**Tracked bomb disposal robot**

**Who needs it and why**
- Police and army disposal teams work in trains, aircraft and stairwells, where large robots don't fit.
- They need to see, lift, drag away or disrupt a suspect object from a distance.

**What it must do**
- Lift 8 kg at full reach, and 20 kg drawn in.
- Reach 1,000 mm ahead of its tracks and 1,450 mm above the floor.
- Grip objects 220 mm wide.
- Drag a 91 kg load. Towing points take 900 N.
- Drive at 6 km/h on the level and climb 40° stairs.
- Carry and fire two recoilless disruptors with 25 mm bodies. Firing stays dead until someone arms it with a key at the robot.
- Show the way ahead and behind, the grip, the aim, and an all-round overview.

**Limits**
- Width 430 mm, for aisles.
- Length 1,000 mm when packed, for the vehicle's rack.
- Mass 68 kg with batteries.
- Two hours of mixed work per charge. The battery is changed in the field without tools.
- Spare batteries travel by air freight without dangerous-goods papers.
- Works in rain and is hosed down afterwards.
- If power fails, the arm must not drop.

**Business**
- 100 robots a year.
- Works cost up to €40,000, without the hand controller and disruptors.

**Maker**
- We are a special-equipment maker with machining, sheet metal, welding, wiring and assembly. Regular suppliers cast, forge, mould, extrude, print, cut gears, heat-treat, coat and make electronics.

# The design

**What 8 kg at arm's length does to a narrow robot**

Two limits pull against each other: a long arm and a 430 mm body. I choose links of 420, 488 and 425 mm. The load sits 1.30 m from the shoulder, so it asks 8 × 9.81 × 1.30 = 102 N m. The arm's own weight adds an estimated 93 N m, which makes 195 N m.

Straight ahead, the load hangs 1.26 m beyond the front axle. I estimate tipping at 9.6 kg there. Both traction motors therefore lie in the stern, where 7.6 kg at 0.56 m behind that axle gives 4.3 kg m. The margin is only 1.6 × 1.26 = 2.0 kg m, so moving them to the bow would use it up.

Square to the side the robot would tip at about 6 kg. The controller therefore keeps the claw within 1,000 mm of the turret's axis when the turret stands more than 20° aside.

**Tracks over driven wheels**

Plain wheels would be lighter, but they drop between stair edges. Six wheels under two rubber tracks bridge them, and acetal guides back the track between the wheels. A bar with rollers folds down behind the hull against tipping over backwards. Lowered, it makes the robot 1,003 mm long. Raised, it leaves 915 mm, which fits the rack.

Each side has one bought 36 N m right-angle gear motor with a brake. Chains on 19-tooth sprockets link all three axles one to one, so the robot also drives without its tracks. At the belt's 111 mm radius both sides pull 2 × 36 / 0.111 = 650 N, and 1,080 N at the 60 N m peak. At 160 rpm the speed is 6.7 km/h. Each motor may draw 12 A at most, so the 650 N last only up to an estimated 2.6 km/h.

The tyres drive the belt by friction. A toothed drive would grip better in mud, but would need toothed wheels. A jack screw slides the front axle to tension the track.

**One worm gearbox, used three times**

Turret, shoulder and elbow could use strain-wave reducers. These are compact, but three large ones weigh on the €40,000 aim. A planetary motor on the joint's axis would stick out 125 mm sideways.

I lay a 42 mm planetary motor along the link instead, or under the deck for the turret, and let it turn a worm. It gives 20 N m. With 24 to 1 and an estimated efficiency of 0.49, that is 235 N m against the 195 needed. The elbow needs less: 69 N m for the load plus the forearm's weight. The speed is 8.5°/s.

The worm's lead angle of 5.2° doesn't lock reliably, so each motor has a brake. With the brake freed, a 6 mm key winds the shoulder or elbow by hand. The arm could then run down on someone, so the key must get a crank with its own friction brake, seated before the motor's brake is freed, to be worked out.

The wheel is aluminium bronze, and the worm is case-hardened and polished. At the 270 N m peak the worm pushes with 270 / 0.036 = 7.5 kN, so needle thrust bearings hold it. The worst shaft is the turret's, which passes everything through one 21 mm hexagon with a 13 mm bore: 174 MPa in tempered 42CrMo4.

**An arm made of its own gearboxes**

A tube would need a flange at each gearbox. Instead, two 5 mm plates in 6061 are screwed and dowelled to both cases, with a milled spine and a bent belly sheet between them. The arm is deep at its ends, where the worms lie, and slim at its waist.

The turret cheeks are 7075. Their dowels stand 62 mm apart and take 270 / 0.062 / 2 = 2.2 kN each at the peak.

**A claw that folds beside the forearm**

The claw's plane lies 92 mm to the left of the arm's middle, so it folds back alongside the forearm. The wrist motor gives 4 × 32 × 0.42 = 54 N m, and 8 kg asks 31 N m plus the claw's weight. Its worm has a lead angle of 3.9° and locks itself, which saves a brake.

Each finger is a parallelogram that keeps its tip parallel. One worm between two bronze sectors shuts both. Its 42 N m, shared by two fingers with 152 mm links, gives 138 N at each pad. Opened by 56°, the pads stand 250 mm apart.

Roll and camera pan turn endlessly through slip rings. The turret turns only 130° each way, so a cable loop is enough there.

**Battery, hull and weather**

Lithium cells would save several kilograms, but at this size they need freight papers. Two sealed 12 V, 8 Ah lead-acid blocks make 192 Wh, or at best 96 W on average over two hours. They lift out by a handle, with one plug, under a hatch with two knobs.

The hull is 5052 sheet, bent and welded, with 8 mm decks on foam gaskets. Vents let the battery's gas out.

**Processes for 100 a year**

Most metal pieces are milled, turned, sawn or laser-cut, because a casting tool for each of so many shapes would not pay. Wheel centres and tyres run to 600 a year and are moulded, as are treads and finger pads. The cable hood, cable guides and battery hatch are laser-sintered PA12 without tools. Motors, bearings, worm wheels, chains, belts, cameras and radios are bought.

**Few wires through the joints**

Three boards sit in the hull, in the upper arm and on the forearm. Only supply, a CAN pair, the firing feed and one video coax cross the turret, shoulder and elbow. They wind in loops round hubs or below the turret. The firing posts stay shorted and cut off until a removable key and relays have closed.

**Assembly and service**

The hull is welded and coated first, then takes axles, motors, chains and the main board. The gearboxes are built and shimmed on the bench. The rear deck is built with mast and panel, and lifts off with its looms. The arm goes on link by link, and wheels and tracks come last. The track clips are screwed on from outside.

**Check against the brief**

The model that follows doesn't have the hand key's crank or the spare pack's charging lead yet; both, the open points below and the buyer's answers on side reach and mass hold up its release.

- 8 kg at full reach: met ahead by torque, 195 of 235 N m. Missed square to the side, where reach is limited and an aisle leaves no room to turn the robot. Will the buyer accept 1,000 mm from the turret's axis there? Tipping is to be tested, and so is the worm wheels' wear.
- 20 kg drawn in: within 0.6 m of the shoulder it asks at most 118 + 93 = 211 N m. It may tip the robot: ahead it takes 20 × 0.56 = 11.2 of 9.6 × 1.26 = 12.1 kg m, and square to the side, about the track's edge, 20 × 0.4 = 8 of 6 × 1.1 = 6.6 kg m. How far the drawn-in arm helps is to be worked out; until then the operator must make this lift only straight ahead, because the controller doesn't weigh the load. The claw must hang down, since held level it would ask 77 N m of a 54 N m wrist. The pads' friction may not hold 20 kg, so it should hang by a handle. Otherwise the claw must close at its 63 N m peak, where 207 N at each pad asks a friction of 0.47. To be tested.
- Reach: met, 1,163 mm ahead and 1,645 mm high.
- Grip: met, 250 mm.
- Dragging 91 kg: at a friction of 0.6 it takes 536 N of 650 N. The lighter robot needs a friction of 536 / (77 × 9.81) = 0.71 under its tracks, and slips at 0.6. A tread with that grip must be found and tested.
- Towing points: 900 N straight along the M8 stud puts 25 MPa into it. A slanting pull and the wall behind it are to be tested.
- Speed: met, 6.7 km/h, where the 12 A still give 650 × 2.6 / 6.7 = 252 N, a third of the robot's weight.
- Stairs: 77 kg on 40° asks 485 N of 650 N. Balance and belt slip are to be tested.
- Disruptors: carrying is met, with two 25.1 mm bores. Recoilless barrels throw mass backwards, and with the arm straight ahead the lower one points at the whip antenna's post, so safe firing poses must be worked out. The two firing circuits behind the key are to be tested.
- Views: met, five cameras, the overview on an endless pan.
- Width: met, 422 mm with the tracks centred, and 422 + 6 = 428 mm when both stand at the outer end of their 3 mm side play. The welded hull and moulded treads must keep their tolerances within the last 2 mm. The tread is 66 mm wide for this: at 70 mm the robot would miss by 2 mm there.
- Packed length: met, 915 mm.
- Mass: missed, about 77 kg estimated against 68. Lead-acid cells and steel drive parts are the price. Will the buyer take 77 kg? Taking 9 kg out of the hull's middle, 0.30 m behind the front axle, would cost 9 × 0.30 = 2.7 kg m, more than the tipping margin.
- Two hours: not shown. The blocks give less than 8 Ah when emptied so fast, so the mean draw must be worked out against their two-hour capacity, then tested.
- Battery change without tools: met with the arm raised. Missed on a flat robot whose arm is stowed over the hatch: it needs the stern charging socket or the hand key first. In the field a spare pack feeds that socket through a lead that is to come with the robot. Its converter must give 27.3 V and at most 2 A, and step both up and down, because a flat pack lies below the spare's voltage. How long it must charge before the arm can rise is to be tested.
- Air freight: served by sealed lead-acid blocks, approval to be tested.
- Rain and hosing: to be tested.
- Power failure: brakes or a self-locking worm hold every lifting joint. Creep under vibration is to be tested.
- Cost: not costed, which must be done before release. The shared gearbox, bought motors and few moulds serve it.

design.py (build123d, millimetres) builds the pieces and their assembly, and ends with product, the parts list, where each made piece names the folder of its shop programs. Its other words: bodies: what moves as one, the first standing still; joins: how the copies of a body hold; joints: a tree, each at 0 in the pose drawn; stops: copies that meet at the end of a range; loops: pins that close a linkage; couples: gears, screws, belts and cables; rolls: how it runs on the floor; order: each copy with the way it comes from, and how far; show: about six seconds of the product at work; along: threaded on before the wire is fixed; yearly: how many are made in a year; spec: the ratings, loads, sizes and flows of such a product; drives: what moves each axis; tools: tool points with their payload; harnesses: wires and cables with their ends, holds and runs, cut to length; tolerances: datums, sizes and fits that matter, by piece. Part 1 of 6:

FILE: design.py
"""Tracked bomb disposal robot: six wheels under two tracks, a turret arm with a parallel claw, and a camera mast."""

import math
from contextlib import contextmanager

from build123d import *


CUT = Mode.SUBTRACT
PITCH = {2.5: 0.45, 3: 0.5, 4: 0.7, 5: 0.8, 6: 1, 8: 1.25, 10: 1.5}  # ISO 261 coarse
CLEAR = {2.5: 2.9, 3: 3.4, 4: 4.5, 5: 5.5, 6: 6.6, 8: 9}  # ISO 273 medium
CAP_BORE = {2.5: 4.8, 3: 6.2, 4: 7.8, 5: 9.5, 6: 11, 8: 14}
SUNK_HEAD = {3: 6.72, 4: 8.96, 5: 11.2, 6: 13.44, 8: 17.92}  # ISO 10642
LEAD_IN = 0.4
HEX_PLAY, HARD_PLAY, END_FLOAT = 0.06, 0.1, 0.1  # across soft and hardened hexagons; along shafts
BEARINGS = {"6004": (20, 42, 12), "6204": (20, 47, 14), "6804": (20, 32, 7), "6905": (25, 42, 9), "6807": (35, 47, 7), "7000A": (10, 26, 8)}
NEEDLES = {"HK1512": (15, 21, 12), "HK2012": (20, 26, 12)}  # ISO 3245 drawn cups
THRUSTS, THRUST_T, THRUST_RACE = {"AXK1528": (15, 28), "AXK2035": (20, 35)}, 5.75, 2.75  # ISO 3031 needle cages, each between a thin washer and a thick race
K5, H7, K7, M7, R7 = 0.01, 0.012, -0.006, -0.012, -0.025  # ISO 286 fits of the journals and bores that take bearings; the thinnest rings get the lightest, drawn cups the tightest
SEAT = {size: outside + (K7 if size == "6807" else M7) for size, (_, outside, _) in BEARINGS.items()}
SLIDE, TIGHT = 0.02, -0.02  # bores for an outer ring that goes in on its shaft, with retaining compound, and for a dowel's free end; for its pressed end


def polar(r, angle, about=(0, 0)):
    return (about[0] + r * math.cos(math.radians(angle)), about[1] + r * math.sin(math.radians(angle)))


def circle_of(d, count, start=0):
    return [polar(d / 2, start + k * 360 / count) for k in range(count)]


def grid(us, vs):
    return [(u, v) for u in us for v in vs]


def both(v):
    return (-v, v)


def rect(u0, v0, u1, v1, r=0):
    return [(u0, v0, r), (u1, v0, r), (u1, v1, r), (u0, v1, r)]


def centred(length, width, r=0, at=(0, 0)):
    return rect(at[0] - length / 2, at[1] - width / 2, at[0] + length / 2, at[1] + width / 2, r)


def turned(points, angle, shift=(0, 0)):
    c, s = math.cos(math.radians(angle)), math.sin(math.radians(angle))
    return [(shift[0] + p[0] * c - p[1] * s, shift[1] + p[0] * s + p[1] * c, *p[2:]) for p in points]


def symmetric(points):
    return points + [(-p[0], *p[1:]) for p in reversed(points)]


def seated(d, section, over=K5):
    """The half section with its bearing seats of that diameter brought to their fit."""
    return [(r + over / 2 * (r == d / 2), z) for r, z in section]


def tan(angle):
    return math.tan(math.radians(angle))


# Outlines are lists of corners (u, v) or (u, v, radius); half sections of round pieces are (r, z).

# ---- Hull
HULL_X, HULL_Y, FLOOR_Z, RIM_Z, NOSE = 360, 122, 70, 194, 45  # the stern is square behind the wheels
SIDE_T, PAN_T, PAN_R, DECK_T = 8, 4, 6, 8
GASKET_T, GASKET_GAP, GASKET_STOP_D = 3, 2, 8  # closed-cell EPDM, squeezed by a third; the screws clamp through spacers
INNER_X, INNER_Y, INNER_Z = HULL_X - PAN_T, HULL_Y - SIDE_T, FLOOR_Z + PAN_T
UNDER_Z = RIM_Z + GASKET_GAP
DECK_Z = UNDER_Z + DECK_T
DECK_SPLIT, RIM_Y = 30, HULL_Y - SIDE_T / 2
DECK_SCREW_X = (-325, -190, -60, 60, 190, 325)
RIM_BAR, RIM_BAR_X = (5, 10), INNER_X - 1  # it carries the deck gasket past the screws
BOW_GUSSET = [(0, 0), (0, -70), (-4, -70), (-30, -4), (-30, 0)]  # one over each towing eye leads its pull into the side
RAIL, RAIL_X, RAIL_FLOOR = 20, (-270, 345), 14  # 20 x 20 profile with 6 mm T-slots
RAIL_SLOT = [(10, -3), (8.2, -3), (8.2, -5.5), (6.8, -5.5), (4, -2.7), (4, 2.7), (6.8, 5.5), (8.2, 5.5), (8.2, 3), (10, 3), (10, 10)]
RAIL_SECTION = [(10, -10)] + [p for angle in (0, 90, 180) for p in turned(RAIL_SLOT, angle)]
EYES = grid(both(62), [165])
BUMPER_Z, BUMPER_T = 128, 12
BUMPER = [(0, 64), (20, 64, 7), (34, 48, 7), (34, -48, 7), (20, -64, 7), (0, -64), (0, -78), (26, -78, 8), (45, -54, 8), (45, 54, 8), (26, 78, 8), (0, 78)]
BUMPER_Y = both(71)
LATCHES, LATCH_SCREW_Z = grid(both(98), [150]), (6, 20)
FRONT_CAMERA, FRONT_CAMERA_SCREWS, FRONT_LENS = (0, 174), grid(both(22), [0]), 26
SPEAKER, MICROPHONE = (-32, 139), (32, 142)
STOP_BUTTON, ARM_KEY, CHARGE_SOCKET = grid((0, -60, 66), [170])
TRAY_X, TRAY_Y, TRAY_H, SHEET_T, SHEET_R = (32, 236), 76, 50, 2, 2
TRAY_SCREWS = grid([226], both(50)) + [(40, 0)]
MAIN_BOARD, MAIN_AT, MAIN_HOLES = (160, 136), (132, 0), grid((-75, 10, 75), both(63)) + [(-76, -11), (-26, 4), (24, 4)]  # its fuses and plugs lie under the service cover
DRIVER_BOARD, DRIVER_HOLES = (64, 54), grid(both(28), both(23))
TOOL_BOARD, TOOL_HOLES = (88, 58), grid(both(39), both(24))
MAIN_SOCKETS = {"J1": (-66, 0, 90), "J2": (-66, 40, 90), "J3": (-66, -34, 90), "J4": (8, 22, 0), "J5": (-66, 54, 90), "J6": (-66, -20, 90), "J7": (-4, -12, 0), "J8": (6, 42, 0), "J9": (-56, -48, 0), "J10": (-24, 58, 0), "J11": (-66, 22, 90)}  # x, y, turn
DRIVER_SOCKETS = {"J1": (-26.5, -8.8, 90), "J2": (-26.5, 10.3, 90), "J3": (-8, 21, -90), "J4": (-8, -21, 90)}
TOOL_SOCKETS = {"J1": (-38, 4, 90), "J3": (-24, 23, 0), "J4": (-5, 23, -90), "J5": (14, 23, 0), "J6": (29, 25, 0), "J7": (40, 10, 90), "J8": (40, -12, 90)}
REAR_LOOM_PINS = "KEY VLOGIC VLOGIC GND RADIO_TX RADIO_RX TALK MIC VIDEO_RADIO GND VLOGIC GND CANH CANL VIDEO_TETHER GND FIRE1_N FIRE1_P FIRE2_P FIRE2_N VLOGIC VIDEO2 GND"
ARM_BUS_PINS, FOREARM_BUS_PINS = "+24V +24V CANH VARM VIDEO_BUS GND GND CANL - GND", "VFORE CANH VARM VIDEO_BUS GND CANL - GND"
TURRET_POLES, MOTOR_POLES = (5, 8), (8, 5)  # a braked motor's contacts A and B; in the arm its plug is a Nano-Fit, so that it can't change places with the forearm bus
BOARD_T, STANDOFF_H, STANDOFF_D, SPACER_H = 1.6, 8, 4.2, 5
BATTERY, BATTERY_X, BATTERY_CASE, CASE_LIP = (151, 65, 94), -91, (160, 139), 30
BATTERY_TABS, BATTERY_STOP, BATTERY_PLAY = grid([-62], both(20)), (8, 30), 0.5
BED_FRONT, BED_L, BED_Z = BATTERY_X - BATTERY_CASE[0] / 2 - BATTERY_PLAY, 96, INNER_Z + SIDE_T  # the traction motors' bed
HANDLE_D, HANDLE_Z, HANDLE_EAR, PACK_FUSE, PACK_FUSE_X = 12, 138, (24, 16), (14, 36, 16), -22
HATCH_X, HATCH_Y, HATCH_H, HATCH_T = (-180, 20), 94, 20, 3
SERVICE_X, SERVICE_COVER, SERVICE_OPENING, SERVICE_SCREWS = 106, (124, 184, 8), (92, 152, 8), grid(both(54), both(80)) + grid([-54], both(44)) + [(54, 0)]  # over the fuses and plugs
DOME_X, DOME_R, DOME_H, DOME_LID, DOME_WALL = (-80, 28), 36, 28, (5, 1.5), 2.5  # on the service cover; its lid's height and overhang
HATCH_SCREWS = grid([-70], both(82))
HATCH_VENTS, STERN_VENT, VENT_BORE = grid((-124, -24), [47]), (0, 138), 16  # air comes in at the stern, and the pack's hydrogen leaves at the hull's highest points; IEC 62485-2 asks 1.1 cm2 each way
REST_X, REST, REST_SCREWS = -48, (26, 56, 32), grid([0], both(16))
PANEL_AT, PANEL, PANEL_WALL = (-243, -67), (86, 74, 48), 4
PANEL_SCREWS, PANEL_POSTS, TETHER_AT = grid(both(37), both(31)), grid((-22, -7, 8, 23), [33]), (-12, 12)
KEY_SWITCH = (-322, -28)
RADIO_AT, RADIO, RADIO_SCREWS = (-220, 32), (64, 88, 22), grid(both(24), both(36))
WHIP_POST_AT, WHIP_POST, WHIP_POST_SCREWS = (-337, -97), (30, 30, 112), [(-9, -7), (9, 7)]
WHIP_AT, WHIP_SHELF_T, WHIP_LEAN = (-56, -26), 4, 6
DECK_GLANDS = [(-305, 40), (-340, 42)]
TIE_PITCH, DECK_TIES = 110, {"whip": (-296, -62, 240), "stern": (-312, 14, 170), "battery": (18, 0, 0)}  # x, y, turn
FLOOR_TIE, NOSE_TIE_Y = (250, -50), 46  # one ends the arm bus's loop under the turret, and the other keeps the front loom out of it
WALL_TIES = {"left": grid(range(70, -261, -TIE_PITCH), [176]), "right": grid(range(70, -151, -TIE_PITCH), [176])}  # on each side plate, from the board back
LOOM_TIES = {"mast": grid(range(-20, -241, -TIE_PITCH), [92]), "loom": grid(range(-30, -141, -TIE_PITCH), [-92])}  # under the rear deck, which lifts off with its looms

# ---- Running gear: z runs outward along the axle from the side plate's outer face
AXLE_X, AXLE_Z, AXLE_HEX = (-300, 0, 300), 130, 17
# The inner rings are clamped 22 apart and the shoulders stand 21.6 apart; the outer bearing slides in an H7 seat, so no clamping load passes the balls
HOUSING = seated(42, seated(47, [(23.9, -8), (26.5, -8), (27, -7.5), (27, 0), (47, 0), (47, 9.5), (46.5, 10), (26.5, 10), (26.5, 12), (24.5, 14), (24.5, 48), (23.5, 49), (21.4, 49), (21, 48.6), (21, 27.6), (19, 27.6), (19, 6), (23.5, 6), (23.5, -7.6)], M7), H7)
HOUSING_FLANGE, HOUSING_PILOT, HOUSING_SCREWS, WASHER_T = 10, 54.3, grid(both(22), both(31)), 1.6
TAKE_UP, JACK_BLOCK, JACK_X, JACK_Y, JACK_L = 5, (14, 14, 20), 218, 6.5, 60  # the middle axle slides to set its chain, and a jack screw pushes the front axle to tension the track
AXLE_BEARING_Z, AXLE_SEAL_Z, AXLE_LAND = (-8, 28), 42, 28
AXLE_SPACER = rect(10.25, AXLE_BEARING_Z[0] + BEARINGS["6204"][2], 13, AXLE_BEARING_Z[1])
AXLE_ENDS, AXLE_ROUND = (-37, 77.5), (-7.5, 51)
AXLE = seated(20, [(0, -37), (9, -37), (9.6, -36.4), (9.6, -7.5), (10, -7.1), (10, 40), (12.8, 40), (14, 43), (14, 50), (13.5, 51), (9.6, 51), (9.6, 76.9), (9, 77.5), (0, 77.5)])  # a cone leads the seal's lip onto its land
WEB_Z, WEB_T, HUB_END = 64, 4, 78
COUPLER = [(8.4, 51), (17.5, 51), (18, 51.5), (18, 56), (64, 56), (64, 63.5), (63.5, WEB_Z), (18, WEB_Z), (18, 77), (17, HUB_END), (8.4, HUB_END)]
WHEEL_RIBS, RIB_ANGLE = 5, 18
WHEEL_SCREWS, KEY_HOLES = circle_of(112, WHEEL_RIBS, -RIB_ANGLE), turned(HOUSING_SCREWS, 90)  # a key reaches the housing's screws through the fitted wheel
WHEEL = [(18.15, WEB_Z), (78.6, WEB_Z, 2), (79.4, 30), (83.5, 30), (82.6, 80), (78.8, 80), (78.4, WEB_Z + WEB_T, 2), (23, WEB_Z + WEB_T, 2), (22.6, 77.5), (18.4, 77.5)]
TYRE_R, TYRE_MID = 107, 56
TYRE = [(83.5, 28), (101, 28, 3), (TYRE_R, 35, 6), (TYRE_R, 77, 6), (101, 84, 3), (94, 84), (93, 82.5), (91, 82.5), (90, 84), (79, 84), (77, 82), (77, 80), (82.6, 80), (83.5, 30)]
TYRE_NOTCHES, TYRE_NOTCH = 16, [(101, -5), (101, 5), (109, 10), (109, -10)]
TRACK_W, BELT_W, BELT_T, CLEATS, CLIPS = 66, 58, 8, 32, 16
TRACK_GRIP = 0.4  # how far the ribs of the tensioned belt sink into the tyres
RIBS, RIB, TREAD_T = 237, symmetric([(-2.6, -4.8), (-1.8, -BELT_T - TRACK_GRIP)]), 2.8  # the tread is moulded onto a corded 1896-8M belt, ISO 13050
CLEAT = [(-14, -2), (14, -2), (7, 15, 2), (-7, 15, 2)]
CLIP_W, CLIP_H, CLIP_T, CLIP_SPAN, CLIP_SLOT, CLIP_SCREWS = 20, 52, 1.5, 65, (8, 30, 31), grid([0], both(21))  # the legs leave the track 3 of side play on its tyres
CLIP_GRIP, BELT_NUT, BELT_HOLE = 8, 11, 5.5  # each screw goes into a sleeve nut, bonded in a countersink of the belt
BELT_INSIDE = CLIP_T + BELT_T + TRACK_GRIP
BELT_SINK = BELT_NUT + 2 * (BELT_INSIDE - CLIP_GRIP)
GUIDE_X, GUIDE_SCREWS = both(150), grid(both(10), (126, 150))
GUIDE_TOP, GUIDE_Y, GUIDE_T, SHOE_SCREWS = 96, (38, 74), 3, grid(both(14), [56])
GUIDE_SHOE, GUIDE_POCKET = symmetric([(-58, 42, 5), (-39, GUIDE_TOP, 3)]), symmetric([(-47, 50, 6.5), (-38, 75, 6.5)])
GUSSET, GUSSET_WINDOW, GUSSET_T = [(3, 156), (3, 106), (10, 99), (68, 99), (68, 102), (7, 156)], [(11, 142, 2), (11, 107, 2), (51, 107, 2)], 4
CHAIN_P, CHAIN_ROLLER, SPROCKET_N, SPROCKET_T = 9.525, 6.35, 19, 5.3  # ISO 606 06B-1
SPROCKET_R = CHAIN_P / 2 / math.sin(math.pi / SPROCKET_N)
CHAIN_ROWS, SPROCKET_ENDS = (-18, -34), (-37.5, -8)
AXLE_SPAN, SHORT_SPAN = 31.5, 8.5  # between centres, in pitches
CHAIN_PLATE, CHAIN_DIP, SHOE_R, SHOE, SHOE_SLOTS = 8.2, 15, 50, (56, 32, 46), grid(both(20), [26])  # a shoe bends the front chain by so many degrees, and takes up its spare pitch
SHOE_NOTCH, SHOE_PAD, SHOE_BLOCK, SHOE_BLOCK_Z, SHOE_JACK_Y = (25, 24), (16, 3), (22, 30, 12), 160, 21  # a locked jack screw holds the shoe down against the chain's 1.1 kN
TRACTION_FOOT, TRACTION_Y, TRACTION_D, TRACTION_L, TRACTION_BOX, TRACTION_SHAFT = 38, 37, 72, 128, 66, 20  # both motors lie in the stern, against the arm's load
TRACTION_Z, TRACTION_FEET, MOUNT_SLOT = BED_Z + TRACTION_FOOT, grid(both(22), both(26)), (13, CLEAR[8])

# ---- Worm gearbox of turret, shoulder and elbow: the wheel turns about y, the worm lies below it along x
# Each wheel is the largest that its link holds. Flank pressures by DIN 3996, against 660 MPa for 25,000 hours and 1050 for the 1,500 that an arm runs at most:
#   shoulder 615 MPa with 8 kg at full reach (195 N m), 725 at the peak; wrist 485 with 8 kg, 725 at the peak; fingers 580 at the peak
# All worm rooms are packed with polyglycol worm gear grease, NLGI 1. The hardened flanks are lapped and polished in place of thread grinding
BIG = dict(module=3, teeth=24, worm=33, width=21, thread=15, shaft=12, key=4, keyway=7.8, bore=28, chip_hole=6, chip_hole_at=18.5)  # DIN 6885 key
WRIST = dict(module=1.5, teeth=32, worm=22, width=14, thread=9, shaft=6, flat=2.5, pilot=4.9, mouth=6, bore=15, screw=4, screw_at=21, collar=8.4)
GRIP = dict(WRIST, teeth=25, width=12, sector=9, hub=20)
BIG_A, WRIST_A, GRIP_A = [(g["module"] * g["teeth"] + g["worm"]) / 2 for g in (BIG, WRIST, GRIP)]
BACKLASH = 0.1  # of the module
BIG_WORM = seated(15, seated(20, [(0, -35.5), (7, -35.5), (7.5, -34.5), (7.5, -18), (12.6, -18), (12.6, -15), (19.5, -15), (19.5, 15), (12.6, 15), (12.6, 22), (17, 22), (17, 25.2), (10, 25.2), (10, 42), (9.5, 43), (0, 43)], -0.006), -0.006)
SMALL_WORM = seated(10, [(0, -22.5), (4.5, -22.5), (5, -22), (5, -14.5), (7, -14.5), (7, -9), (12.5, -9), (12.5, 9), (7, 9), (7, 17.5), (8.4, 17.5), (8.4, 24.5), (7, 24.5), (7, 25), (5, 25), (5, 32.5), (4.5, 33), (0, 33)])
BIG_THRUST_S, CARRIER_D, THRUST_BORE, HAND_KEY, HAND_KEY_DEPTH = (-18, 31), 40, 28.5, 6, 7
SHIM_BORE, SHIM_T = 28, 0.5  # DIN 988 shims, picked at assembly to leave the worm 0.02 to 0.07 of end float
CARRIER_S = BIG_THRUST_S[1] + SHIM_T
SMALL_WORM_BEARINGS, SMALL_MOTOR_S = (-22.5, 25), 39
WORM_CARRIER = seated(26, [(13, CARRIER_S), (19.5, CARRIER_S), (19.99, CARRIER_S + 0.5), (19.99, 46), (16.4, 46), (16, 45.6), (16, 43), (13.4, 43), (13, 42.6)], R7)
CASE_Y, CASE_R, CASE_END, CASE_ROOM, CASE_WALL, CASE_SLANT = 22, 42, 46, 80, 11, 15
CASE_HEEL = (CASE_END, -BIG_A - CASE_Y)
CASE_TOP = [(x, CASE_R / math.cos(math.radians(CASE_SLANT)) - x * tan(CASE_SLANT)) for x in (CASE_END, -CASE_R)]
CASE_NOSE = [(*CASE_TOP[1], CASE_R), (-CASE_R, -66, 5), (-19, CASE_HEEL[1], 20)]
CASE_SCREWS, CASE_DOWELS, CASE_WIRE = [(41, 19), (40, -23), (-35, -28)], [(36, 28), (-32, -60)], (31, 6)  # each case's dowel holes are reamed through its own deck or arm plates
FLANGE_SCREWS, FLANGE_T, ARM_MOTOR, BRAKE_RELEASE = grid(both(17.5), both(17.5)), 5, (42, 125), 104
PLANET_CARRIER = (20, 3)  # it keeps the output shaft in the gearhead
CASE_CAP = seated(42, [(21.4, 11), (35, 11), (39.98, 16), (39.98, CASE_Y), (18, CASE_Y), (18, 20 + END_FLOAT), (21, 20 + END_FLOAT), (21, 11.4)], SLIDE)
SHAFT_HEX, SHAFT_END_HEX, SHAFT_END, FORK_Y = 26, 21, 41, 28
JOINT_SHAFT = seated(25, [(p[1], p[0]) for p in symmetric([(-40, 6.5), (-SHAFT_END, 7.5), (-SHAFT_END, 11.4), (-40.4, 12), (-FORK_Y, 12), (-27.5, 12.5), (-11, 12.5), (-11, 14.8)])])

# ---- Turret
TURRET_X, SHOULDER_Z, SLEW_Z, PLATTER_Z, LUG_H = 260, 312, 206, 230, 14
SLEW_INNER, SLEW_OUTER, SLEW_H, SLEW_SINK = circle_of(65, 8, 22.5), circle_of(105, 8), 15, 5.4
TURRET_RING = [(15, -9.6), (17.6, -9.6), (17.99, -9.2), (17.99, 0), (76, 0), (76, 7.5), (70, 7.5), (70, 16.5), (69, 17.5), (60.5, 17.5), (60.02, 17), (60.02, 2), (46, 2), (46, 1.5), (15, 1.5)]  # its spigot centres the slewing ring on the gearbox
TURRET_SEAL = [(69.8, 7.5), (75, 7.5), (75, 13.5), (72.5, 14.2), (77.5, 17.6), (77, 18.3), (70.5, 15.4), (69.8, 15)]  # V-ring VA-140, stretched on the ring's rim, with its lip on the platter
PLATTER = [(10.4, -23.5), (27, -23.5), (27.48, -23), (27.48, -17), (88, -17), (88, -1), (87, 0), (68, 0), (68, LUG_H), (10.4, LUG_H)]
PLATTER_RECESS = [(27.48, -17), (83, -17), (83, -8), (39, -8), (39, -9), (27.48, -9)]  # it leaves a skirt that sheds water past the seal
BUS_GROOVE, BUS_Y, HOOD_T, HOOD_H, HOOD_SCREWS = (8.5, 6.5), 42, 2.5, 22, grid(both(19), [14])  # the arm bus lies in a groove, under a hood that rises inside the left cheek
HOOD, HOOD_STACK = symmetric([(-24, -18, 6), (-24, 22, 4), (-10, 29), (-10, 52, 3)]), symmetric([(-10, 29), (-10, 52, 3)])
LOOM_GUIDE, LOOM_GUIDE_D, LOOM_BEND, LOOM_TONGUE = [(3.75, -7), (5.9, -7), (6.4, -6.5), (6.4, 0), (9, 0), (9, 2), (3.75, 2)], (7.5, 12), 15, 10  # for a 13 mm bore
CHEEK_T, CHEEK_ROOM, HUB_D, COVER_T = 39, 28, 34, 3
CHEEK_FOOT, LUG = PLATTER_Z - SHOULDER_Z, (24, 16)
LUGS = grid(both(25), both(FORK_Y + CHEEK_ROOM - LUG[1] / 2))  # they stand inside the cheeks
CHEEK = symmetric([(-CASE_R, CASE_R, CASE_R), (-CASE_R, CHEEK_FOOT)])
CHEEK_POCKET = symmetric([(-38, 38, 38), (-38, CHEEK_FOOT)])
CHEEK_SCREWS, CHEEK_DOWELS = (grid(both(x), [CHEEK_FOOT + LUG_H / 2]) for x in (19, 31))  # the dowels carry the shoulder's moment, 2.2 kN each at its peak
CHEEK_COVER_SCREWS = grid(both(33), (-60, 12)) + [(0, 37)]

# ---- Upper arm, about its middle
UPPER_L, PLATE_T, WAIST_TOP, WAIST_UNDER, SPINE_T = 420, 5, 36, -42, 8
ELBOW_AT, SPINE_TIE = (-UPPER_L / 2, 0), (115, 14)
ARM_HEEL = turned([CASE_HEEL], CASE_SLANT, ELBOW_AT)[0]
BELLY_KNEE, BELLY_END = ARM_HEEL[0] + (WAIST_UNDER - ARM_HEEL[1]) / tan(CASE_SLANT), -186
BELLY_SCREWS = grid([-22], both(18))  # from the case's heel, along its underside
ARM_TOP = [(-100, WAIST_TOP, 60), (-160, CASE_R, 60)]
ARM_PLATE = symmetric(ARM_TOP + turned(CASE_NOSE, CASE_SLANT, ELBOW_AT) + [(ARM_HEEL[0] - 35, ARM_HEEL[1] - 35 * tan(CASE_SLANT) - SHEET_T, 60), (BELLY_KNEE, WAIST_UNDER - SHEET_T, 60)])  # both ends are as deep as the worm sets need
ARM_SCREWS, SPINE_SCREWS = symmetric(turned(CASE_SCREWS, CASE_SLANT, ELBOW_AT)), symmetric([(-150, 35), (-92, 32), (-32, 32)])
CASE_CORNER = turned([CASE_TOP[0], (CASE_END, 16.7)], CASE_SLANT, (ELBOW_AT[0] + 0.2, 0))  # the spine butts on the cases, with sealant
SPINE = symmetric(ARM_TOP + [(CASE_CORNER[0][0], CASE_R), CASE_CORNER[1]])
BRAKE_PLUGS = symmetric(turned([(CASE_END + BRAKE_RELEASE, -BIG_A)], CASE_SLANT, ELBOW_AT))
ARM_COVER, ARM_COVER_T = [(-23, 12, 3), (-23, WAIST_UNDER, 3), (146, WAIST_UNDER, 3), (146, -1, 3), (60, 12, 30)], 1.5
ARM_COVER_SCREWS, ARM_PLUGS = [(-17, 6), (116, -7), (139, -13), *grid((-17, 23), [-29]), *grid((111, 135), [-36])], grid([-146], (-13, -36))
ARM_WINDOW = rect(-10, -23, 38, 5, 6)  # under the cover, for the driver board's plugs and programming pads
ARM_WIRE, BUSH_D, ARM_BOARD_Z = turned([CASE_WIRE], CASE_SLANT, ELBOW_AT)[0], 12, -7

# ---- Forearm, about the elbow
FORE_ANGLE, WRIST_AT, CLAW_Y = 13, (488, -22), 92
WRIST_TURN = 7 * 360 / WRIST["teeth"]  # whole turns of the worm leave its set screw under the plug
CLAW_ANGLE = 240 - WRIST_TURN
ELBOW_CHEEK = [(-45, 45, 45), (-45, -61, 45), (166, 3, 6), (166, 29, 6), (60, 45, 40)]
ELBOW_POCKET = [(-41, 41, 41), (-41, -56, 41), (106, -10, 6), (106, 34, 6), (60, 41, 36)]
ELBOW_T, ELBOW_ROOM, ELBOW_TIE, ELBOW_BOLTS, ELBOW_DOWELS = 15, 11, (64, -8), [(129, 25), (145, 19)], [(115, 27), (159, 14)]
ELBOW_COVER_SCREWS = [(-30, 20), (5, -35), (50, 35), (114, -4), (158, 25)]
BEAM_TOP, BEAM_DUCT, BEAM_HOLLOW = 41, 16, (184, 222, 22, 40)  # from x, to x, half width, depth
BEAM = [(108, BEAM_TOP), (108, 18, 3), (182, -2, 40), (288, -26, 60), (410, -48, 20), (445, -48, 5), (445, -25, 5), (389, -25, 40), (302, -11, 30), (232, 16, 8.5), (306, 23, 3), (306, BEAM_TOP)]
BEAM_COVER_X, BEAM_COVER_SCREWS, BEAM_BRANCH = (168, 306), grid((176, 240), both(20)) + [(296, 10)], (268, 33)
WRIST_T, WRIST_ROOM, WRIST_WALL, WRIST_NOSE = 32, 59.5, 8.5, 37
WRIST_Y = FORK_Y + WRIST_T / 2
WRIST_CASE = [(-157, 54, 3), (-157, 14, 3), (-102, 14, 8.5), (-102, -26, 5), (-48, -26, 20), (-22, -WRIST_NOSE, 30), (WRIST_NOSE, -WRIST_NOSE, WRIST_NOSE), (WRIST_NOSE, 54)]  # about the wrist
WRIST_BOLTS, WRIST_DOWELS, WRIST_COVER_SCREWS = [(-82, -14), (-63, -14)], [(-95, -13), (-50, -14)], [(-94, 9), (-35.5, 8), (-27, -25), (31, 14)]
WRIST_HOLLOW = rect(-88, -4, -42, 18.5, 6.5)
WRIST_MOTOR_ROOM, WRIST_GLAND = turned([(-153, -13.5, 4.5), (-36, -13.5), (-36, 13.5), (-153, 13.5, 4.5)], 0, (0, WRIST_A)), (-143, WRIST_A)
MOTOR_BLOCK, MOTOR_BLOCK_AT, WRIST_FLOOR = (6, 34), (3 - SMALL_MOTOR_S, WRIST_A), 2.5
MOTOR_BLOCK_SCREWS = turned(grid([0], both(12)), 0, MOTOR_BLOCK_AT)
NOSE_SCREWS, NOSE_CAP_T = grid(both(11.5), both(14.5)), 3
WRIST_CAP = seated(32, [(16.4, 7.5), (24, 7.5), (27, 10.5), (29.73, 12), (29.73, 16), (14, 16), (14, 14.5 + END_FLOAT), (16, 14.5 + END_FLOAT), (16, 7.9)], SLIDE)
WRIST_HEX, WRIST_END_HEX, WRIST_STUB, WRIST_LOOP = 21, 17, (20, 33), -150
WRIST_SHAFT = seated(20, [(5.5, -16), (9.5, -16), (10, -15.5), (10, -7.5), (11.8, -7.5), (11.8, 7.5), (10, 7.5), (10, 19.6), (9.6, 20), (9.6, 32.4), (9, 33), (8.1, 33), (8.1, 34.1), (8.45, 34.1), (8.45, 35.6), (8, 36), (6.5, 36), (5.5, 35)])  # grooved for a DIN 471 ring
TOOL_BOX, TOOL_BOX_H, TOOL_FLOOR = (240, -40, 345, 62), 42, 4
TOOL_BOX_SCREWS, TOOL_LID_SCREWS, TOOL_BOARD_AT = [(266, -10), (296, 32), (320, -23)], grid((245.5, 339.5), (-34.5, 56.5)), (292.5, -3)
TOOL_Y, TOOL_PLATE_T = -FORK_Y - TOOL_BOX_H, 5
TOOL_GLANDS_FRONT, TOOL_GLAND_REAR, TOOL_POSTS = [(-56, 38), (-56, 2)], [(-56, 38)], grid((275, 292, 309, 326), [-2])
CLAMP, CLAMP_T, CLAMP_SCREWS, CLAMP_HOLLOW = (356, -54, 412, 79), 38, grid((362, 403), [-2]) + grid((369, 384, 399), [56]), rect(367.5, -21, 397.5, 17, 6.5)
BARREL_Y, BARREL_Z, BARREL_D = TOOL_Y - TOOL_PLATE_T - CLAMP_T / 2, (33, -37), 25
SIGHT_AT, SIGHT, SIGHT_SCREWS = (329, BARREL_Y), (138, 95, 48), grid(both(63), both(41.5))
SHELF_SCREWS, SHELF_DOWELS = [(34, 12), (56, -12)], [(34, -12), (56, 12)]  # the clamp's dowel holes are reamed through its own shelf
SIGHT_PORTS, LASER_PORTS, MODULE, SIGHT_TIE = grid(both(24), [15]), grid(both(24), [34]), (14, 36), (-15, 0)
MUZZLE_X, ZERO_RANGE, LASER_SCREWS = 520, 1500, [(4.7, 0), (0, 4.7)]  # each laser's seat aims it to cross its own barrel's line so far from the muzzle, and two screws in its face zero it

# ---- Claw, about the wrist: x along the roll axis
CLAW_W, CLAW_UNDER, CLAW_TOP, CLAW_FLOOR = 28, -31, 48, -15
BODY_END, PLATE_END, ROLL_END, PALM_X = 112, 124, 154, (162, 214)
CLAW_BODY = [(BODY_END, CLAW_UNDER), (BODY_END, CLAW_TOP), (CLAW_UNDER, CLAW_TOP, 45), (CLAW_UNDER, CLAW_UNDER, 31)]
CLAW_POCKET = [(100, -28, 8.5), (100, 45, 8.5), (-23, 45, 38), (-23, -28, 28)]
CLAW_COVER_SCREWS, CLAW_CAMERA_SCREWS, CLAW_GLAND = [(-26, -7), (-26.5, 11)], grid([106], both(17)), (22, -12)
ROLL_SCREWS, ROLL_TEETH, ROLL_BEARING_X, ROLL_GEAR_X = grid(both(20), (-25, 42)), (46, 17), (117, 144), (125, 133)
ROLL_A = sum(ROLL_TEETH) / 2
SMALL_MOTOR, BRAKED_MOTOR, FLAT_MOTOR, MOTOR_SCREWS, MOTOR_PILOT = (26, 92), (26, 106), (26, 24), grid(both(8), [0]), 10.1
SPINDLE = seated(35, seated(26, [(13.1, 113), (17, 113), (17.5, 113.5), (17.5, 151), (19.3, 151), (19.3, 155), (26, 155), (26, 161.5), (25.5, 162), (13.4, 162), (13, 161.6), (13, 155), (10.5, 155), (10.5, 152), (5.05, 152), (5.05, 149), (13.1, 149)], SLIDE))
ROLL_GEAR = [(17.52, 124), (19.3, 124), (19.3, 125), (24, 125), (24, 133), (21.5, 133), (21.5, 143), (19.3, 143), (19.3, 144), (17.52, 144)]
ROLL_SET_X, SPINDLE_FLAT, PALM_SCREWS = 138, 16.7, grid([0], both(21))
RING_D, RING_L, RING_STUB, CLAW_RING_X = 12.5, 16, 6, 10  # capsule slip ring
RING_SLEEVE = [(3.05, 28), (13, 28), (13, 67), (11.05, 67), (11.05, 31), (3.05, 31)]
RING_BLOCK_SCREWS = grid([21], both(11))
PALM_Y, PALM_SLOT, PALM_WEB, PALM_CORE, LINK_T, LINK_W, LINK_GAP = 15, 7.3, 4.7, 14.7, 4, 10.5, 0.3
PALM = [(162, 26), (162, -26), (180, -40, 8), (198, -40, 8), (214, -15, 4), (214, 15, 4), (198, 40, 8), (180, 40, 8)]
OUTER_PIVOT, INNER_PIVOT, CHORD, GRIP_OPEN = (188, GRIP_A), (200, 7.5), (152, 2), 56
OUTER_LINK, INNER_LINK = [(0, 0), (26, 47, 40), CHORD], [(0, 0), (20, 6, 14), (39, 44, 30), CHORD]
TIP_PIVOTS = turned([OUTER_PIVOT, INNER_PIVOT], 0, CHORD)
CLAW_L, PAD_T, PAD_X, FINGER_HEX, GRIP_HEX = 425, 2, 360, 8, 10
TIP = [(344, 2.1, 3), (CLAW_L, 2.1), (CLAW_L, 14, 3), (366, 23, 30), (349, 37, 5), (333, 37, 4), (333, 20, 4)]
TIP_VEE = [(379, 2.1), (392, 6.5, 7), (405, 2.1)]  # it centres pipes and bars
FINGER_END, FINGER_SEATS = PALM_Y + LINK_GAP + LINK_T - 0.2, (12.02, 10.02)
FINGER_AXLE = [(0, -FINGER_END), (4.5, -FINGER_END), (4.5, -15.3), (4.98, -15.3), (4.98, -6), (5.7, -6), (5.7, 6), (5.98, 6), (5.98, 15.3), (4.5, 15.3), (4.5, FINGER_END), (0, FINGER_END)]

# ---- Mast, about its hinge
MAST_AT, MAST_LEAN, MAST_FOLD, MAST_SLIDE = (-323, 85, 325), 3, 60, 90
BASE_X, BASE_GAP, BASE_CHEEK, BASE_TOP, BASE_FOOT = 35, 16.2, 8, 47, DECK_Z - MAST_AT[2]
LOWER_TUBE, LOWER_WALL, LOWER_Z = 32, 3, (24, 225)
UPPER_TUBE, UPPER_WALL, UPPER_Z = 25.4, 3.2, (177, 337)
LEDGE = [(x, (x * math.cos(math.radians(MAST_FOLD)) - LOWER_TUBE / 2) / math.sin(math.radians(MAST_FOLD))) for x in (27, 45)]
BACK_WALL = [(z * tan(MAST_LEAN) - LOWER_TUBE / 2 / math.cos(math.radians(MAST_LEAN)), z) for z in (60, 27)]
BASE_ROOM = [(-27, BASE_FOOT + 14, 7), (27, BASE_FOOT + 14, 7), *LEDGE, (45, 60), *BACK_WALL, (-23, 16, 7), (-23, -22), (-27, -30, 7)]
BASE_SCREWS, BASE_FEET, BASE_WIRE = grid(both(31), (-98, -40)) + [(-26, 37)], [(-15, 6), (15, -10)], (0, -2)
HEEL_R, HEEL_SLOT, HEEL_SLOT_TOP, PLUG_TOP, FOLD_KNOB_Y, FOLD_SEAT = 22, 6, 8, 76, -11, 5
FOOT_SCREWS, SPIGOT_SCREWS = grid([0], (62, 71)), grid([0], (323, 332))
COLLAR, COLLAR_Z, COLLAR_KNOBS, SLIDE_STOP_Z, COLLAR_SCREWS = (-25, -21, 21, 21), (181, 225), grid([0], (192, 214)), 188, grid(both(9), [200])
COLLAR_BORE, SLIDE_GROOVE_Y = centred(LOWER_TUBE + 0.3, LOWER_TUBE + 0.3), 10.8
REAR_SHELF, REAR_SHELF_Z, REAR_SHELF_T, REAR_CAMERA_X, REAR_CAMERA_SCREWS = (80, 30), 49, 6, -72, grid(both(14), [0])
STUB_AT, STUB_SHELF_Z, STUB_SHELF_T = (39, -46), 150, 4
SPIGOT = seated(20, [(4.5, 318), (8.9, 318), (9.4, 318.5), (9.4, 337), (15, 337), (15, 341), (10, 341), (10, 368), (9.5, 368), (9.5, 369.3), (10, 369.3), (10, 372.5), (9.5, 373), (6.3, 373), (6.3, 356), (4.5, 356)])
PAN_TEETH, PAN_GEAR_Z, PAN_BEARING_Z, PAN_MOTOR_Z, PAN_RING_Z = (37, 31), (346, 353), (354, 361), 365, 356
PAN_A, SPIGOT_FLAT = sum(PAN_TEETH) / 2, 9.3
PAN_GEAR = [(10.02, 341), (13, 341), (13, 346), (19.5, 346), (19.5, 353), (11.8, 353), (11.8, 354), (10.02, 354)]
PAN_BOX, PAN_Z, PAN_WEB = rect(-23, -74, 23, 26, 3), (344, 391), (354, 370)
PAN_SCREWS, POST_SCREWS, POST_WIRE, PAN_GLAND = grid(both(18.5), (-69.5, 21.5)), grid(both(12), [-33]), (0, -53), (0, 383)
PAN_SPARE_Z, PAN_SPARES = 362, [("+x", PAN_BOX[2][0], (-62, -32, -10)), ("+y", PAN_BOX[2][1], [14]), ("-y", PAN_BOX[0][1], [0])]
TILT_Z, TILT_ANGLE, POST_Y, POST_R, TILT_MOTOR_Y = 463, 20, (-64, -26), 20, -39
POST_FOOT = PAN_Z[1] + COVER_T - TILT_Z
POST, POST_COVER_SCREWS = symmetric([(-POST_R, POST_R, POST_R), (-POST_R, POST_FOOT)]), grid(both(15), (-58, -24))
TRUNNION, TRUNNION_SCREWS = seated(20, [(0, -14), (9.5, -14), (10, -13.5), (10, -7), (11.5, -7), (11.5, -6), (18, -6), (18, 0), (0, 0)], -SLIDE), circle_of(29, 3, 0)
CAMERA_Y, CAMERA, CAMERA_SCREWS, ZOOM_SCREWS = -19, (110, 58, 58), grid(both(50.5), both(24.5)), grid(both(30), [0])
CAMERA_GLAND = (-12, 0)

# ---- Anti-flip bar, about its hinge
FLIP_AT, FLIP_Y, FLIP_T, FLIP_BLOCK, FLIP_SWING, FLIP_ROLLER = (-388, 0, 105), 102, 8, 16, 80, (-160, -45)
FLIP_KNOB_R, FLIP_KNOB_ANGLE, FLIP_SCREW_Z, FLIP_BAR_D = 26, 160, (24, 44), 20
FLIP_KNOB = polar(FLIP_KNOB_R, FLIP_KNOB_ANGLE)
FLIP_WALL = -HULL_X - FLIP_AT[0]
FLIP_BRACKET = [(FLIP_WALL, 54), (10, 54, 6), (-34, 22, 8), (-34, 2, 8), (-6, -14, 10), (12, -12, 8), (FLIP_WALL, 14)]
FLIP_ARM = [(14, 8, 10), (-24, 28, 12), (-42, 2, 20), (-75, -33, 40), (-172, -33, 12), (-172, -57, 12), (-60, -57, 60), (-8, -30, 20), (14, -8, 10)]
ROLLER = [(5.1, 0.3), (9, 0.3), (9, 22), (23, 22), (25, 24), (25, 37.7), (23, 39.7), (5.1, 39.7)]


# ---------------------------------------------------------------- Features
# A face is named by its outward direction and its level; points on it are (y, z), (x, z) or (x, y).
WAY = {sign + axis: Vector(*(k * (axis == a) for a in "xyz")) for sign, k in (("+", 1), ("-", -1)) for axis in "xyz"}
DOWN, UP = (Align.CENTER, Align.CENTER, Align.MAX), (Align.CENTER, Align.CENTER, Align.MIN)


def point(face, level, p):
    return Vector({"x": (level, p[0], p[1]), "y": (p[0], level, p[1]), "z": (p[0], p[1], level)}[face[1]])


def on(face, level, points=((0, 0),)):
    """Places on a face, each with its z pointing out."""
    return [Plane(point(face, level, p), WAY["+y" if face[1] == "x" else "+x"], WAY[face]).location for p in points]


def at(face, level, p=(0, 0)):
    return on(face, level, [p])[0]


def path(face, level, corners, closed=True):
    """Lines from corner to corner, with a tangent arc at each corner that has a radius."""
    spots, turns = [point(face, level, c) for c in corners], []
    for k, (corner, p) in enumerate(zip(corners, spots)):
        if len(corner) < 3 or not corner[2]:
            turns.append([p])
            continue
        a, b, r = (spots[k - 1] - p).normalized(), (spots[(k + 1) % len(spots)] - p).normalized(), corner[2]
        half = math.acos(a.dot(b)) / 2
        turns.append([p + a * (r / math.tan(half)), p + (a + b).normalized() * (r / math.sin(half) - r), p + b * (r / math.tan(half))])
    edges = []
    for k, turn in enumerate(turns):
        if (k or closed) and (turn[0] - turns[k - 1][-1]).length > 1e-6:
            edges.append(Edge.make_line(turns[k - 1][-1], turn[0]))
        if len(turn) == 3:
            edges.append(Edge.make_three_point_arc(*turn))
    return Wire(edges)


def facing(face, wire):
    flat = Face(wire)
    return flat if flat.normal_at().dot(WAY[face]) > 0 else -flat


def sketch(face, level, corners):
    return facing(face, path(face, level, corners))


def strip(face, level, corners, width):
    """A band with round ends along a middle line."""
    return facing(face, path(face, level, corners, closed=False).offset_2d(width / 2))


def half_section(corners):
    return sketch("-y", 0, corners)


def tube_section(bore, outside, z0, z1):
    return rect(bore / 2, z0, outside / 2, z1)


def hexagon(flats, start=0):
    return circle_of(flats / math.cos(math.pi / 6), 6, start)


def angle_section(u, v, t=SHEET_T, r=SHEET_R):
    """A bent angle with its outer corner at the origin and legs out to u and v."""
    tu, tv = math.copysign(t, u), math.copysign(t, v)
    return [(u, 0), (0, 0, r + t), (0, v), (tu, v), (tu, tv, r), (u, tv)]


def channel_section(width, height, t=SHEET_T, r=SHEET_R):
    w = width / 2
    return symmetric([(-w, 0, r + t), (-w, height), (t - w, height), (t - w, t, r)])


def bosses(places, d, height):
    with Locations(*places):
        Cylinder(d / 2, height, align=UP)


def holes(places, d, depth):
    with Locations(*places):
        Cylinder(d / 2, depth, align=DOWN, mode=CUT)


def tapped(places, m, depth):
    """Blind threads, with the core hole two pitches deeper."""
    holes(places, m, depth)
    holes(places, m - PITCH[m], depth + 2 * PITCH[m])


def reamed(places, d, depth):
    """Blind fits, with the drilled hole deeper."""
    holes(places, d, depth)
    holes(places, round(d - 0.2, 1), depth + 1.5)


def countersunk(places, m, depth):
    holes(places, CLEAR[m], depth)
    with Locations(*places):
        Cone(m / 2, SUNK_HEAD[m] / 2, (SUNK_HEAD[m] - m) / 2, align=DOWN, mode=CUT)


def counterbored(places, m, depth, sink):
    holes(places, CLEAR[m], depth)
    holes(places, CAP_BORE[m], sink)


def seats(places, d, depth):
    """Bored seats with a lead-in."""
    holes(places, d, depth)
    with Locations(*places):
        Cone(d / 2, d / 2 + LEAD_IN, LEAD_IN, align=DOWN, mode=CUT)


def d_sketch(motor, level):
    """The bore for a motor's shaft, with its flat toward -x."""
    r, x = motor["shaft"] / 2 + 0.02, -motor["flat"] - 0.02
    a, b = (Vector(x, y, level) for y in both(math.sqrt(r * r - x * x)))
    return facing("+z", Wire([Edge.make_three_point_arc(a, (r, 0, level), b), Edge.make_line(b, a)]))


def hex_flats(flats, z0, z1):
    with Locations((0, 0, z0)), PolarLocations(flats / 2 + 3, 6, 30):
        Box(6, flats, z1 - z0, align=UP, mode=CUT)


def gear_sketch(module, teeth, level, start=0):
    """Involute teeth of 20 degrees, the first at the angle start."""
    pitch, alpha = module * teeth / 2, math.radians(20)
    base, root, tip = pitch * math.cos(alpha), pitch - 1.25 * module, pitch + module
    involute = lambda r: math.tan(a := math.acos(min(base / r, 1))) - a
    half = lambda r: math.degrees((math.pi / 2 - BACKLASH) / teeth + involute(pitch) - involute(r))
    spot = lambda r, angle: Vector(*polar(r, angle), level)
    foot, edges = max(base, root), []
    for k in range(teeth):
        a, step = start + k * 360 / teeth, 360 / teeth
        for side in (-1, 1):
            edges.append(Edge.make_three_point_arc(*(spot(r, a + side * half(r)) for r in (foot, pitch, tip))))
            if foot > root:
                edges.append(Edge.make_line(spot(root, a + side * half(foot)), spot(foot, a + side * half(foot))))
        edges.append(Edge.make_three_point_arc(spot(tip, a - half(tip)), spot(tip, a), spot(tip, a + half(tip))))
        edges.append(Edge.make_three_point_arc(spot(root, a + half(foot)), spot(root, a + step / 2), spot(root, a + step - half(foot))))
    return facing("+z", Wire(edges))


def slots(face, level, points, length, width):
    return [sketch(face, level, centred(length, width, min(length, width) / 2, p)) for p in points]


def round_loop(half_span, radius, share):
    """The point at a share of the way round two equal wheels, clockwise from the middle of the top, as (centre x, angle)."""
    run, wrap = 2 * half_span, math.pi * radius
    s = (share * 2 * (run + wrap) + half_span) % (2 * (run + wrap))
    side, s = (1, s) if s < run + wrap else (-1, s - run - wrap)
    return side * (min(s, run) - half_span), 90 * side - math.degrees(max(s - run, 0) / radius)


def round_track(count, offset=0.0):
    """Places on the belt's outer face, with y pointing out."""
    spots = [round_loop(AXLE_X[2], TYRE_R + BELT_T / 2, (k + offset) / count) for k in range(count)]
    return [Pos(*polar(TYRE_R + BELT_T, angle, (x, 0))) * Rot(0, 0, angle - 90) for x, angle in spots]


def laser_place(port, barrel_z):
    lens, target = point("+x", SIGHT[0] / 2, port), Vector(MUZZLE_X + ZERO_RANGE - SIGHT_AT[0], 0, barrel_z - CLAMP[3] - COVER_T)
    return Plane(lens, WAY["+z"].cross(target - lens), target - lens).location


LASER_PLACES = [laser_place(port, z) for port, z in zip(LASER_PORTS, BARREL_Z)]
CLIP_PLACES = [place * Rot(90, 0, 0) * Pos(0, 0, -CLIP_T) for place in round_track(CLIPS)]
CLIP_SCREW_PLACES = [clip * place for clip in CLIP_PLACES for place in on("-z", 0, CLIP_SCREWS)]
BELT_SINKS = [place * at("-z", -BELT_INSIDE) for place in CLIP_SCREW_PLACES]
HULL_PROFILE = [(-HULL_X, RIM_Z), *((x, z, PAN_R + PAN_T) for x, z in ((-HULL_X, FLOOR_Z), (HULL_X - NOSE, FLOOR_Z), (HULL_X, FLOOR_Z + NOSE))), (HULL_X, RIM_Z)]
CHAIN_SLANT = math.degrees(math.asin((AXLE_Z - TRACTION_Z) / SHORT_SPAN / CHAIN_P))  # from the rear axle down to its motor
TRACTION_X = polar(SHORT_SPAN * CHAIN_P, CHAIN_SLANT, (AXLE_X[0], 0))[0]
MOUNT_SLOTS = [p for y in both(TRACTION_Y) for p in turned(TRACTION_FEET, 0, (TRACTION_X, y))]
SHOE_X = AXLE_SPAN * CHAIN_P / 2
DIP_KNEE = SPROCKET_R * tan(CHAIN_DIP / 2)
DIP_DEPTH = (SHOE_X - DIP_KNEE) * tan(CHAIN_DIP)
SHOE_Z = AXLE_Z + SPROCKET_R - DIP_DEPTH + (SHOE_R + CHAIN_PLATE / 2) / math.cos(math.radians(CHAIN_DIP)) - SHOE_R
TURRET_CASE_SCREWS, TURRET_DOWELS = ([(TURRET_X - x, z) for x, z in points] for points in (CASE_SCREWS, CASE_DOWELS))
ARM_DOWELS = symmetric(turned(CASE_DOWELS, CASE_SLANT, ELBOW_AT))

LATCH_SCREWS = [(y, z + up) for y, z in LATCHES for up in LATCH_SCREW_Z]
FLIP_SCREWS = grid(both(FLIP_Y - FLIP_BLOCK / 2), [FLIP_AT[2] + z for z in FLIP_SCREW_Z])
PAN_SPARE_PLACES = [at(face, level, (u, PAN_SPARE_Z)) for face, level, us in PAN_SPARES for u in us]
TRAY_STANDOFFS = turned(MAIN_HOLES, 0, MAIN_AT)


# ---------------------------------------------------------------- Hull
def make_side_plate():
    with BuildPart() as plate:
        extrude(sketch("+y", INNER_Y, HULL_PROFILE), SIDE_T)
        holes(on("+y", HULL_Y, [(AXLE_X[0], AXLE_Z)]), HOUSING_PILOT, SIDE_T)
        extrude(slots("+y", INNER_Y, grid(AXLE_X[1:], [AXLE_Z]), HOUSING_PILOT + 2 * TAKE_UP, HOUSING_PILOT), SIDE_T, mode=CUT)
        holes(on("+y", HULL_Y, turned(SHOE_SLOTS, 0, (SHOE_X, SHOE_Z))), 6, SIDE_T)
        holes(on("+y", HULL_Y, [p for x in AXLE_X for p in turned(HOUSING_SCREWS, 0, (x, AXLE_Z))]), 6, SIDE_T)
        holes(on("+y", HULL_Y, [p for x in GUIDE_X for p in turned(GUIDE_SCREWS, 0, (x, 0))]), 6, SIDE_T)
        tapped(on("+z", RIM_Z, grid(DECK_SCREW_X, [RIM_Y])), 4, 10)
    return plate.part


def make_rim_bar():
    with BuildPart() as bar:
        Box(2 * RIM_BAR_X, *RIM_BAR)
    return bar.part


def make_bow_gusset():
    with BuildPart() as gusset:
        extrude(sketch("+z", 0, BOW_GUSSET), PAN_T / 2, both=True)
    return gusset.part


def make_motor_bed():
    """It leads the chains' pull from the motors' feet into the side plates, and its front edge stops the battery pack."""
    with BuildPart() as bed:
        extrude(sketch("+z", INNER_Z, rect(BED_FRONT - BED_L, -INNER_Y, BED_FRONT, INNER_Y)), SIDE_T)
        extrude(slots("+z", INNER_Z, MOUNT_SLOTS, *MOUNT_SLOT), SIDE_T, mode=CUT)
    return bed.part


def make_jack_block():
    length, height, width = JACK_BLOCK
    with BuildPart() as block:
        extrude(sketch("+y", 0, centred(length, width)), height)
        holes(on("+x", length / 2, [(JACK_Y, 0)]), 6, length)
    return block.part


def make_shoe_block():
    width, reach, height = SHOE_BLOCK
    with BuildPart() as block:
        extrude(sketch("-y", 0, rect(-width / 2, 0, width / 2, height)), reach)
        holes(on("+z", height, [(0, -SHOE_JACK_Y)]), 6, height)
    return block.part


def make_belly_pan():
    inset = PAN_T * tan(22.5)
    inside = [(INNER_X, RIM_Z), (INNER_X, FLOOR_Z + NOSE + inset, PAN_R), (HULL_X - NOSE - inset, INNER_Z, PAN_R), (-INNER_X, INNER_Z, PAN_R), (-INNER_X, RIM_Z)]
    with BuildPart() as pan:
        extrude(sketch("+y", 0, HULL_PROFILE + inside), INNER_Y, both=True)
        holes(on("+x", HULL_X, EYES), CLEAR[8], PAN_T)
        holes(on("+x", HULL_X, grid(BUMPER_Y, [BUMPER_Z])) + on("-x", -HULL_X, FLIP_SCREWS), CLEAR[6], PAN_T)
        holes(on("+x", HULL_X, LATCH_SCREWS) + on("+z", INNER_Z, TRAY_SCREWS), 4, PAN_T)
        holes(on("+x", HULL_X, [FRONT_CAMERA]), FRONT_LENS + 0.5, PAN_T)
        holes(on("+x", HULL_X, turned(FRONT_CAMERA_SCREWS, 0, FRONT_CAMERA)), CLEAR[4], PAN_T)
        holes(on("+x", HULL_X, [MICROPHONE, SPEAKER] + turned(circle_of(18, 6), 0, SPEAKER)), 4.5, PAN_T)  # sound holes
        holes(on("-x", -HULL_X, [STOP_BUTTON, ARM_KEY, CHARGE_SOCKET, STERN_VENT]), 22.4, PAN_T)  # IEC 60947 22 mm panel holes
        extrude(slots("+z", FLOOR_Z, MOUNT_SLOTS, *MOUNT_SLOT), PAN_T, mode=CUT)  # they tension the motor chains
    return pan.part


def gasket(outside, opening, screw_holes):
    with BuildPart() as frame:
        extrude(sketch("+z", 0, centred(*outside)), GASKET_T / 2, both=True)
        extrude(sketch("+z", 0, centred(*opening)), GASKET_T, both=True, mode=CUT)
        holes(on("+z", GASKET_T / 2, screw_holes), GASKET_STOP_D - 0.3, GASKET_T)
    return frame.part


def make_deck_gasket():
    return gasket((2 * HULL_X, 2 * HULL_Y + 7, 2), (2 * INNER_X - 8, 2 * INNER_Y - 7, 4), grid(DECK_SCREW_X, both(RIM_Y)))


def make_service_gasket():
    return gasket(SERVICE_COVER, SERVICE_OPENING, SERVICE_SCREWS)


def make_service_cover():
    with BuildPart() as cover:
        extrude(sketch("+z", 0, centred(*SERVICE_COVER)), COVER_T)
        holes(on("+z", COVER_T, SERVICE_SCREWS), CLEAR[4], COVER_T)
    return cover.part


def make_deck_dome():
    (x0, x1), (lid, overhang) = DOME_X, DOME_LID
    outline = lambda less: [(x0 + less, less - DOME_R, 3), (x1 - less, less - DOME_R, DOME_R - less), (x1 - less, DOME_R - less, DOME_R - less), (x0 + less, DOME_R - less, 3)]
    with BuildPart() as dome:
        extrude(sketch("+z", 0, outline(overhang)), DOME_H - lid)
        extrude(sketch("+z", DOME_H - lid, outline(0)), lid)
        fillet(dome.edges().group_by(Axis.Z)[-1], 1.5)
        extrude(sketch("+z", 0, outline(overhang + DOME_WALL)), DOME_H - DOME_WALL, mode=CUT)  # an empty shell
    return dome.part


def make_front_deck():
    with BuildPart() as deck:
        extrude(sketch("+z", 0, rect(DECK_SPLIT + GASKET_GAP / 2, -HULL_Y - 4, HULL_X, HULL_Y + 4, 2)), -DECK_T)
        holes(on("+z", 0, grid(DECK_SCREW_X[3:], both(RIM_Y))), CLEAR[4], DECK_T)
        extrude(sketch("+z", 0, centred(*SERVICE_OPENING, (SERVICE_X, 0))), -DECK_T, mode=CUT)
        holes(on("+z", 0, turned(SERVICE_SCREWS, 0, (SERVICE_X, 0))), 4, DECK_T)
        holes(on("+z", 0, [(TURRET_X, 0)]), 37, DECK_T)
        holes(on("+z", 0, TURRET_DOWELS), 5 + SLIDE, DECK_T)
        holes(on("+z", 0, turned(SLEW_OUTER, 0, (TURRET_X, 0))), 5, DECK_T)
        countersunk(on("+z", 0, TURRET_CASE_SCREWS), 5, DECK_T)
    return deck.part


def make_rear_deck():
    with BuildPart() as deck:
        extrude(sketch("+z", 0, rect(-HULL_X, -HULL_Y - 4, DECK_SPLIT - GASKET_GAP / 2, HULL_Y + 4, 2)), -DECK_T)
        for length, width in ((BATTERY_CASE[0] + 2, BATTERY_CASE[1] - 6), (BATTERY_CASE[0] - 10, BATTERY_CASE[1] + 2)):  # the battery well, notched for the case's sides
            extrude(sketch("+z", 0, centred(length, width, 0, (BATTERY_X, 0))), -DECK_T, mode=CUT)
        extrude(sketch("+z", 0, centred(60, 48, 8, PANEL_AT)), -DECK_T, mode=CUT)
        holes(on("+z", 0, grid(DECK_SCREW_X[:3], both(RIM_Y)) + turned(PANEL_SCREWS, 0, PANEL_AT)), CLEAR[4], DECK_T)
        holes(on("+z", 0, turned(WHIP_POST_SCREWS, 0, WHIP_POST_AT)), CLEAR[5], DECK_T)
        holes(on("+z", 0, turned(BASE_FEET, 0, MAST_AT)), CLEAR[8], DECK_T)
        holes(on("+z", 0, turned([BASE_WIRE], 0, MAST_AT) + [WHIP_POST_AT]), 13, DECK_T)
        holes(on("+z", 0, [KEY_SWITCH]), 22.4, DECK_T)  # IEC 60947 22 mm panel hole
        holes(on("+z", 0, HATCH_SCREWS), 5, DECK_T)
        holes(on("+z", 0, DECK_GLANDS), 10, DECK_T)
        countersunk(on("+z", 0, turned(RADIO_SCREWS, 0, RADIO_AT)), 4, DECK_T)
    return deck.part


def make_deck_rail():
    with BuildPart() as rail:
        extrude(sketch("+x", RAIL_X[0], RAIL_SECTION), RAIL_X[1] - RAIL_X[0])
        counterbored(on("+z", RAIL / 2, grid(DECK_SCREW_X[1:], [0])), 4, RAIL, RAIL - RAIL_FLOOR)
    return rail.part


def make_bumper():
    with BuildPart() as bumper:
        extrude(sketch("+z", 0, BUMPER), BUMPER_T / 2, both=True)
        tapped(on("-x", 0, grid(BUMPER_Y, [0])), 6, 14)
    return bumper.part


def make_chain_shoe():
    length, width, height = SHOE
    with BuildPart() as shoe:
        extrude(sketch("+y", 0, rect(-length / 2, 0, length / 2, height)), width / 2, both=True)
        with Locations(at("+y", 0, (0, SHOE_R))):
            Cylinder(SHOE_R, width, mode=Mode.INTERSECT)
        extrude(slots("+y", 0, SHOE_SLOTS, 7, 32), width, both=True, mode=CUT)
        extrude(sketch("+y", 0, rect(-SHOE_NOTCH[0] / 2, SHOE_NOTCH[1], SHOE_NOTCH[0] / 2, 2 * height, 4.2)), width, both=True, mode=CUT)
        holes(on("+z", SHOE_NOTCH[1], [(0, width / 2 - SHOE_JACK_Y)]), SHOE_PAD[0] + 0.2, SHOE_PAD[1])
    return shoe.part
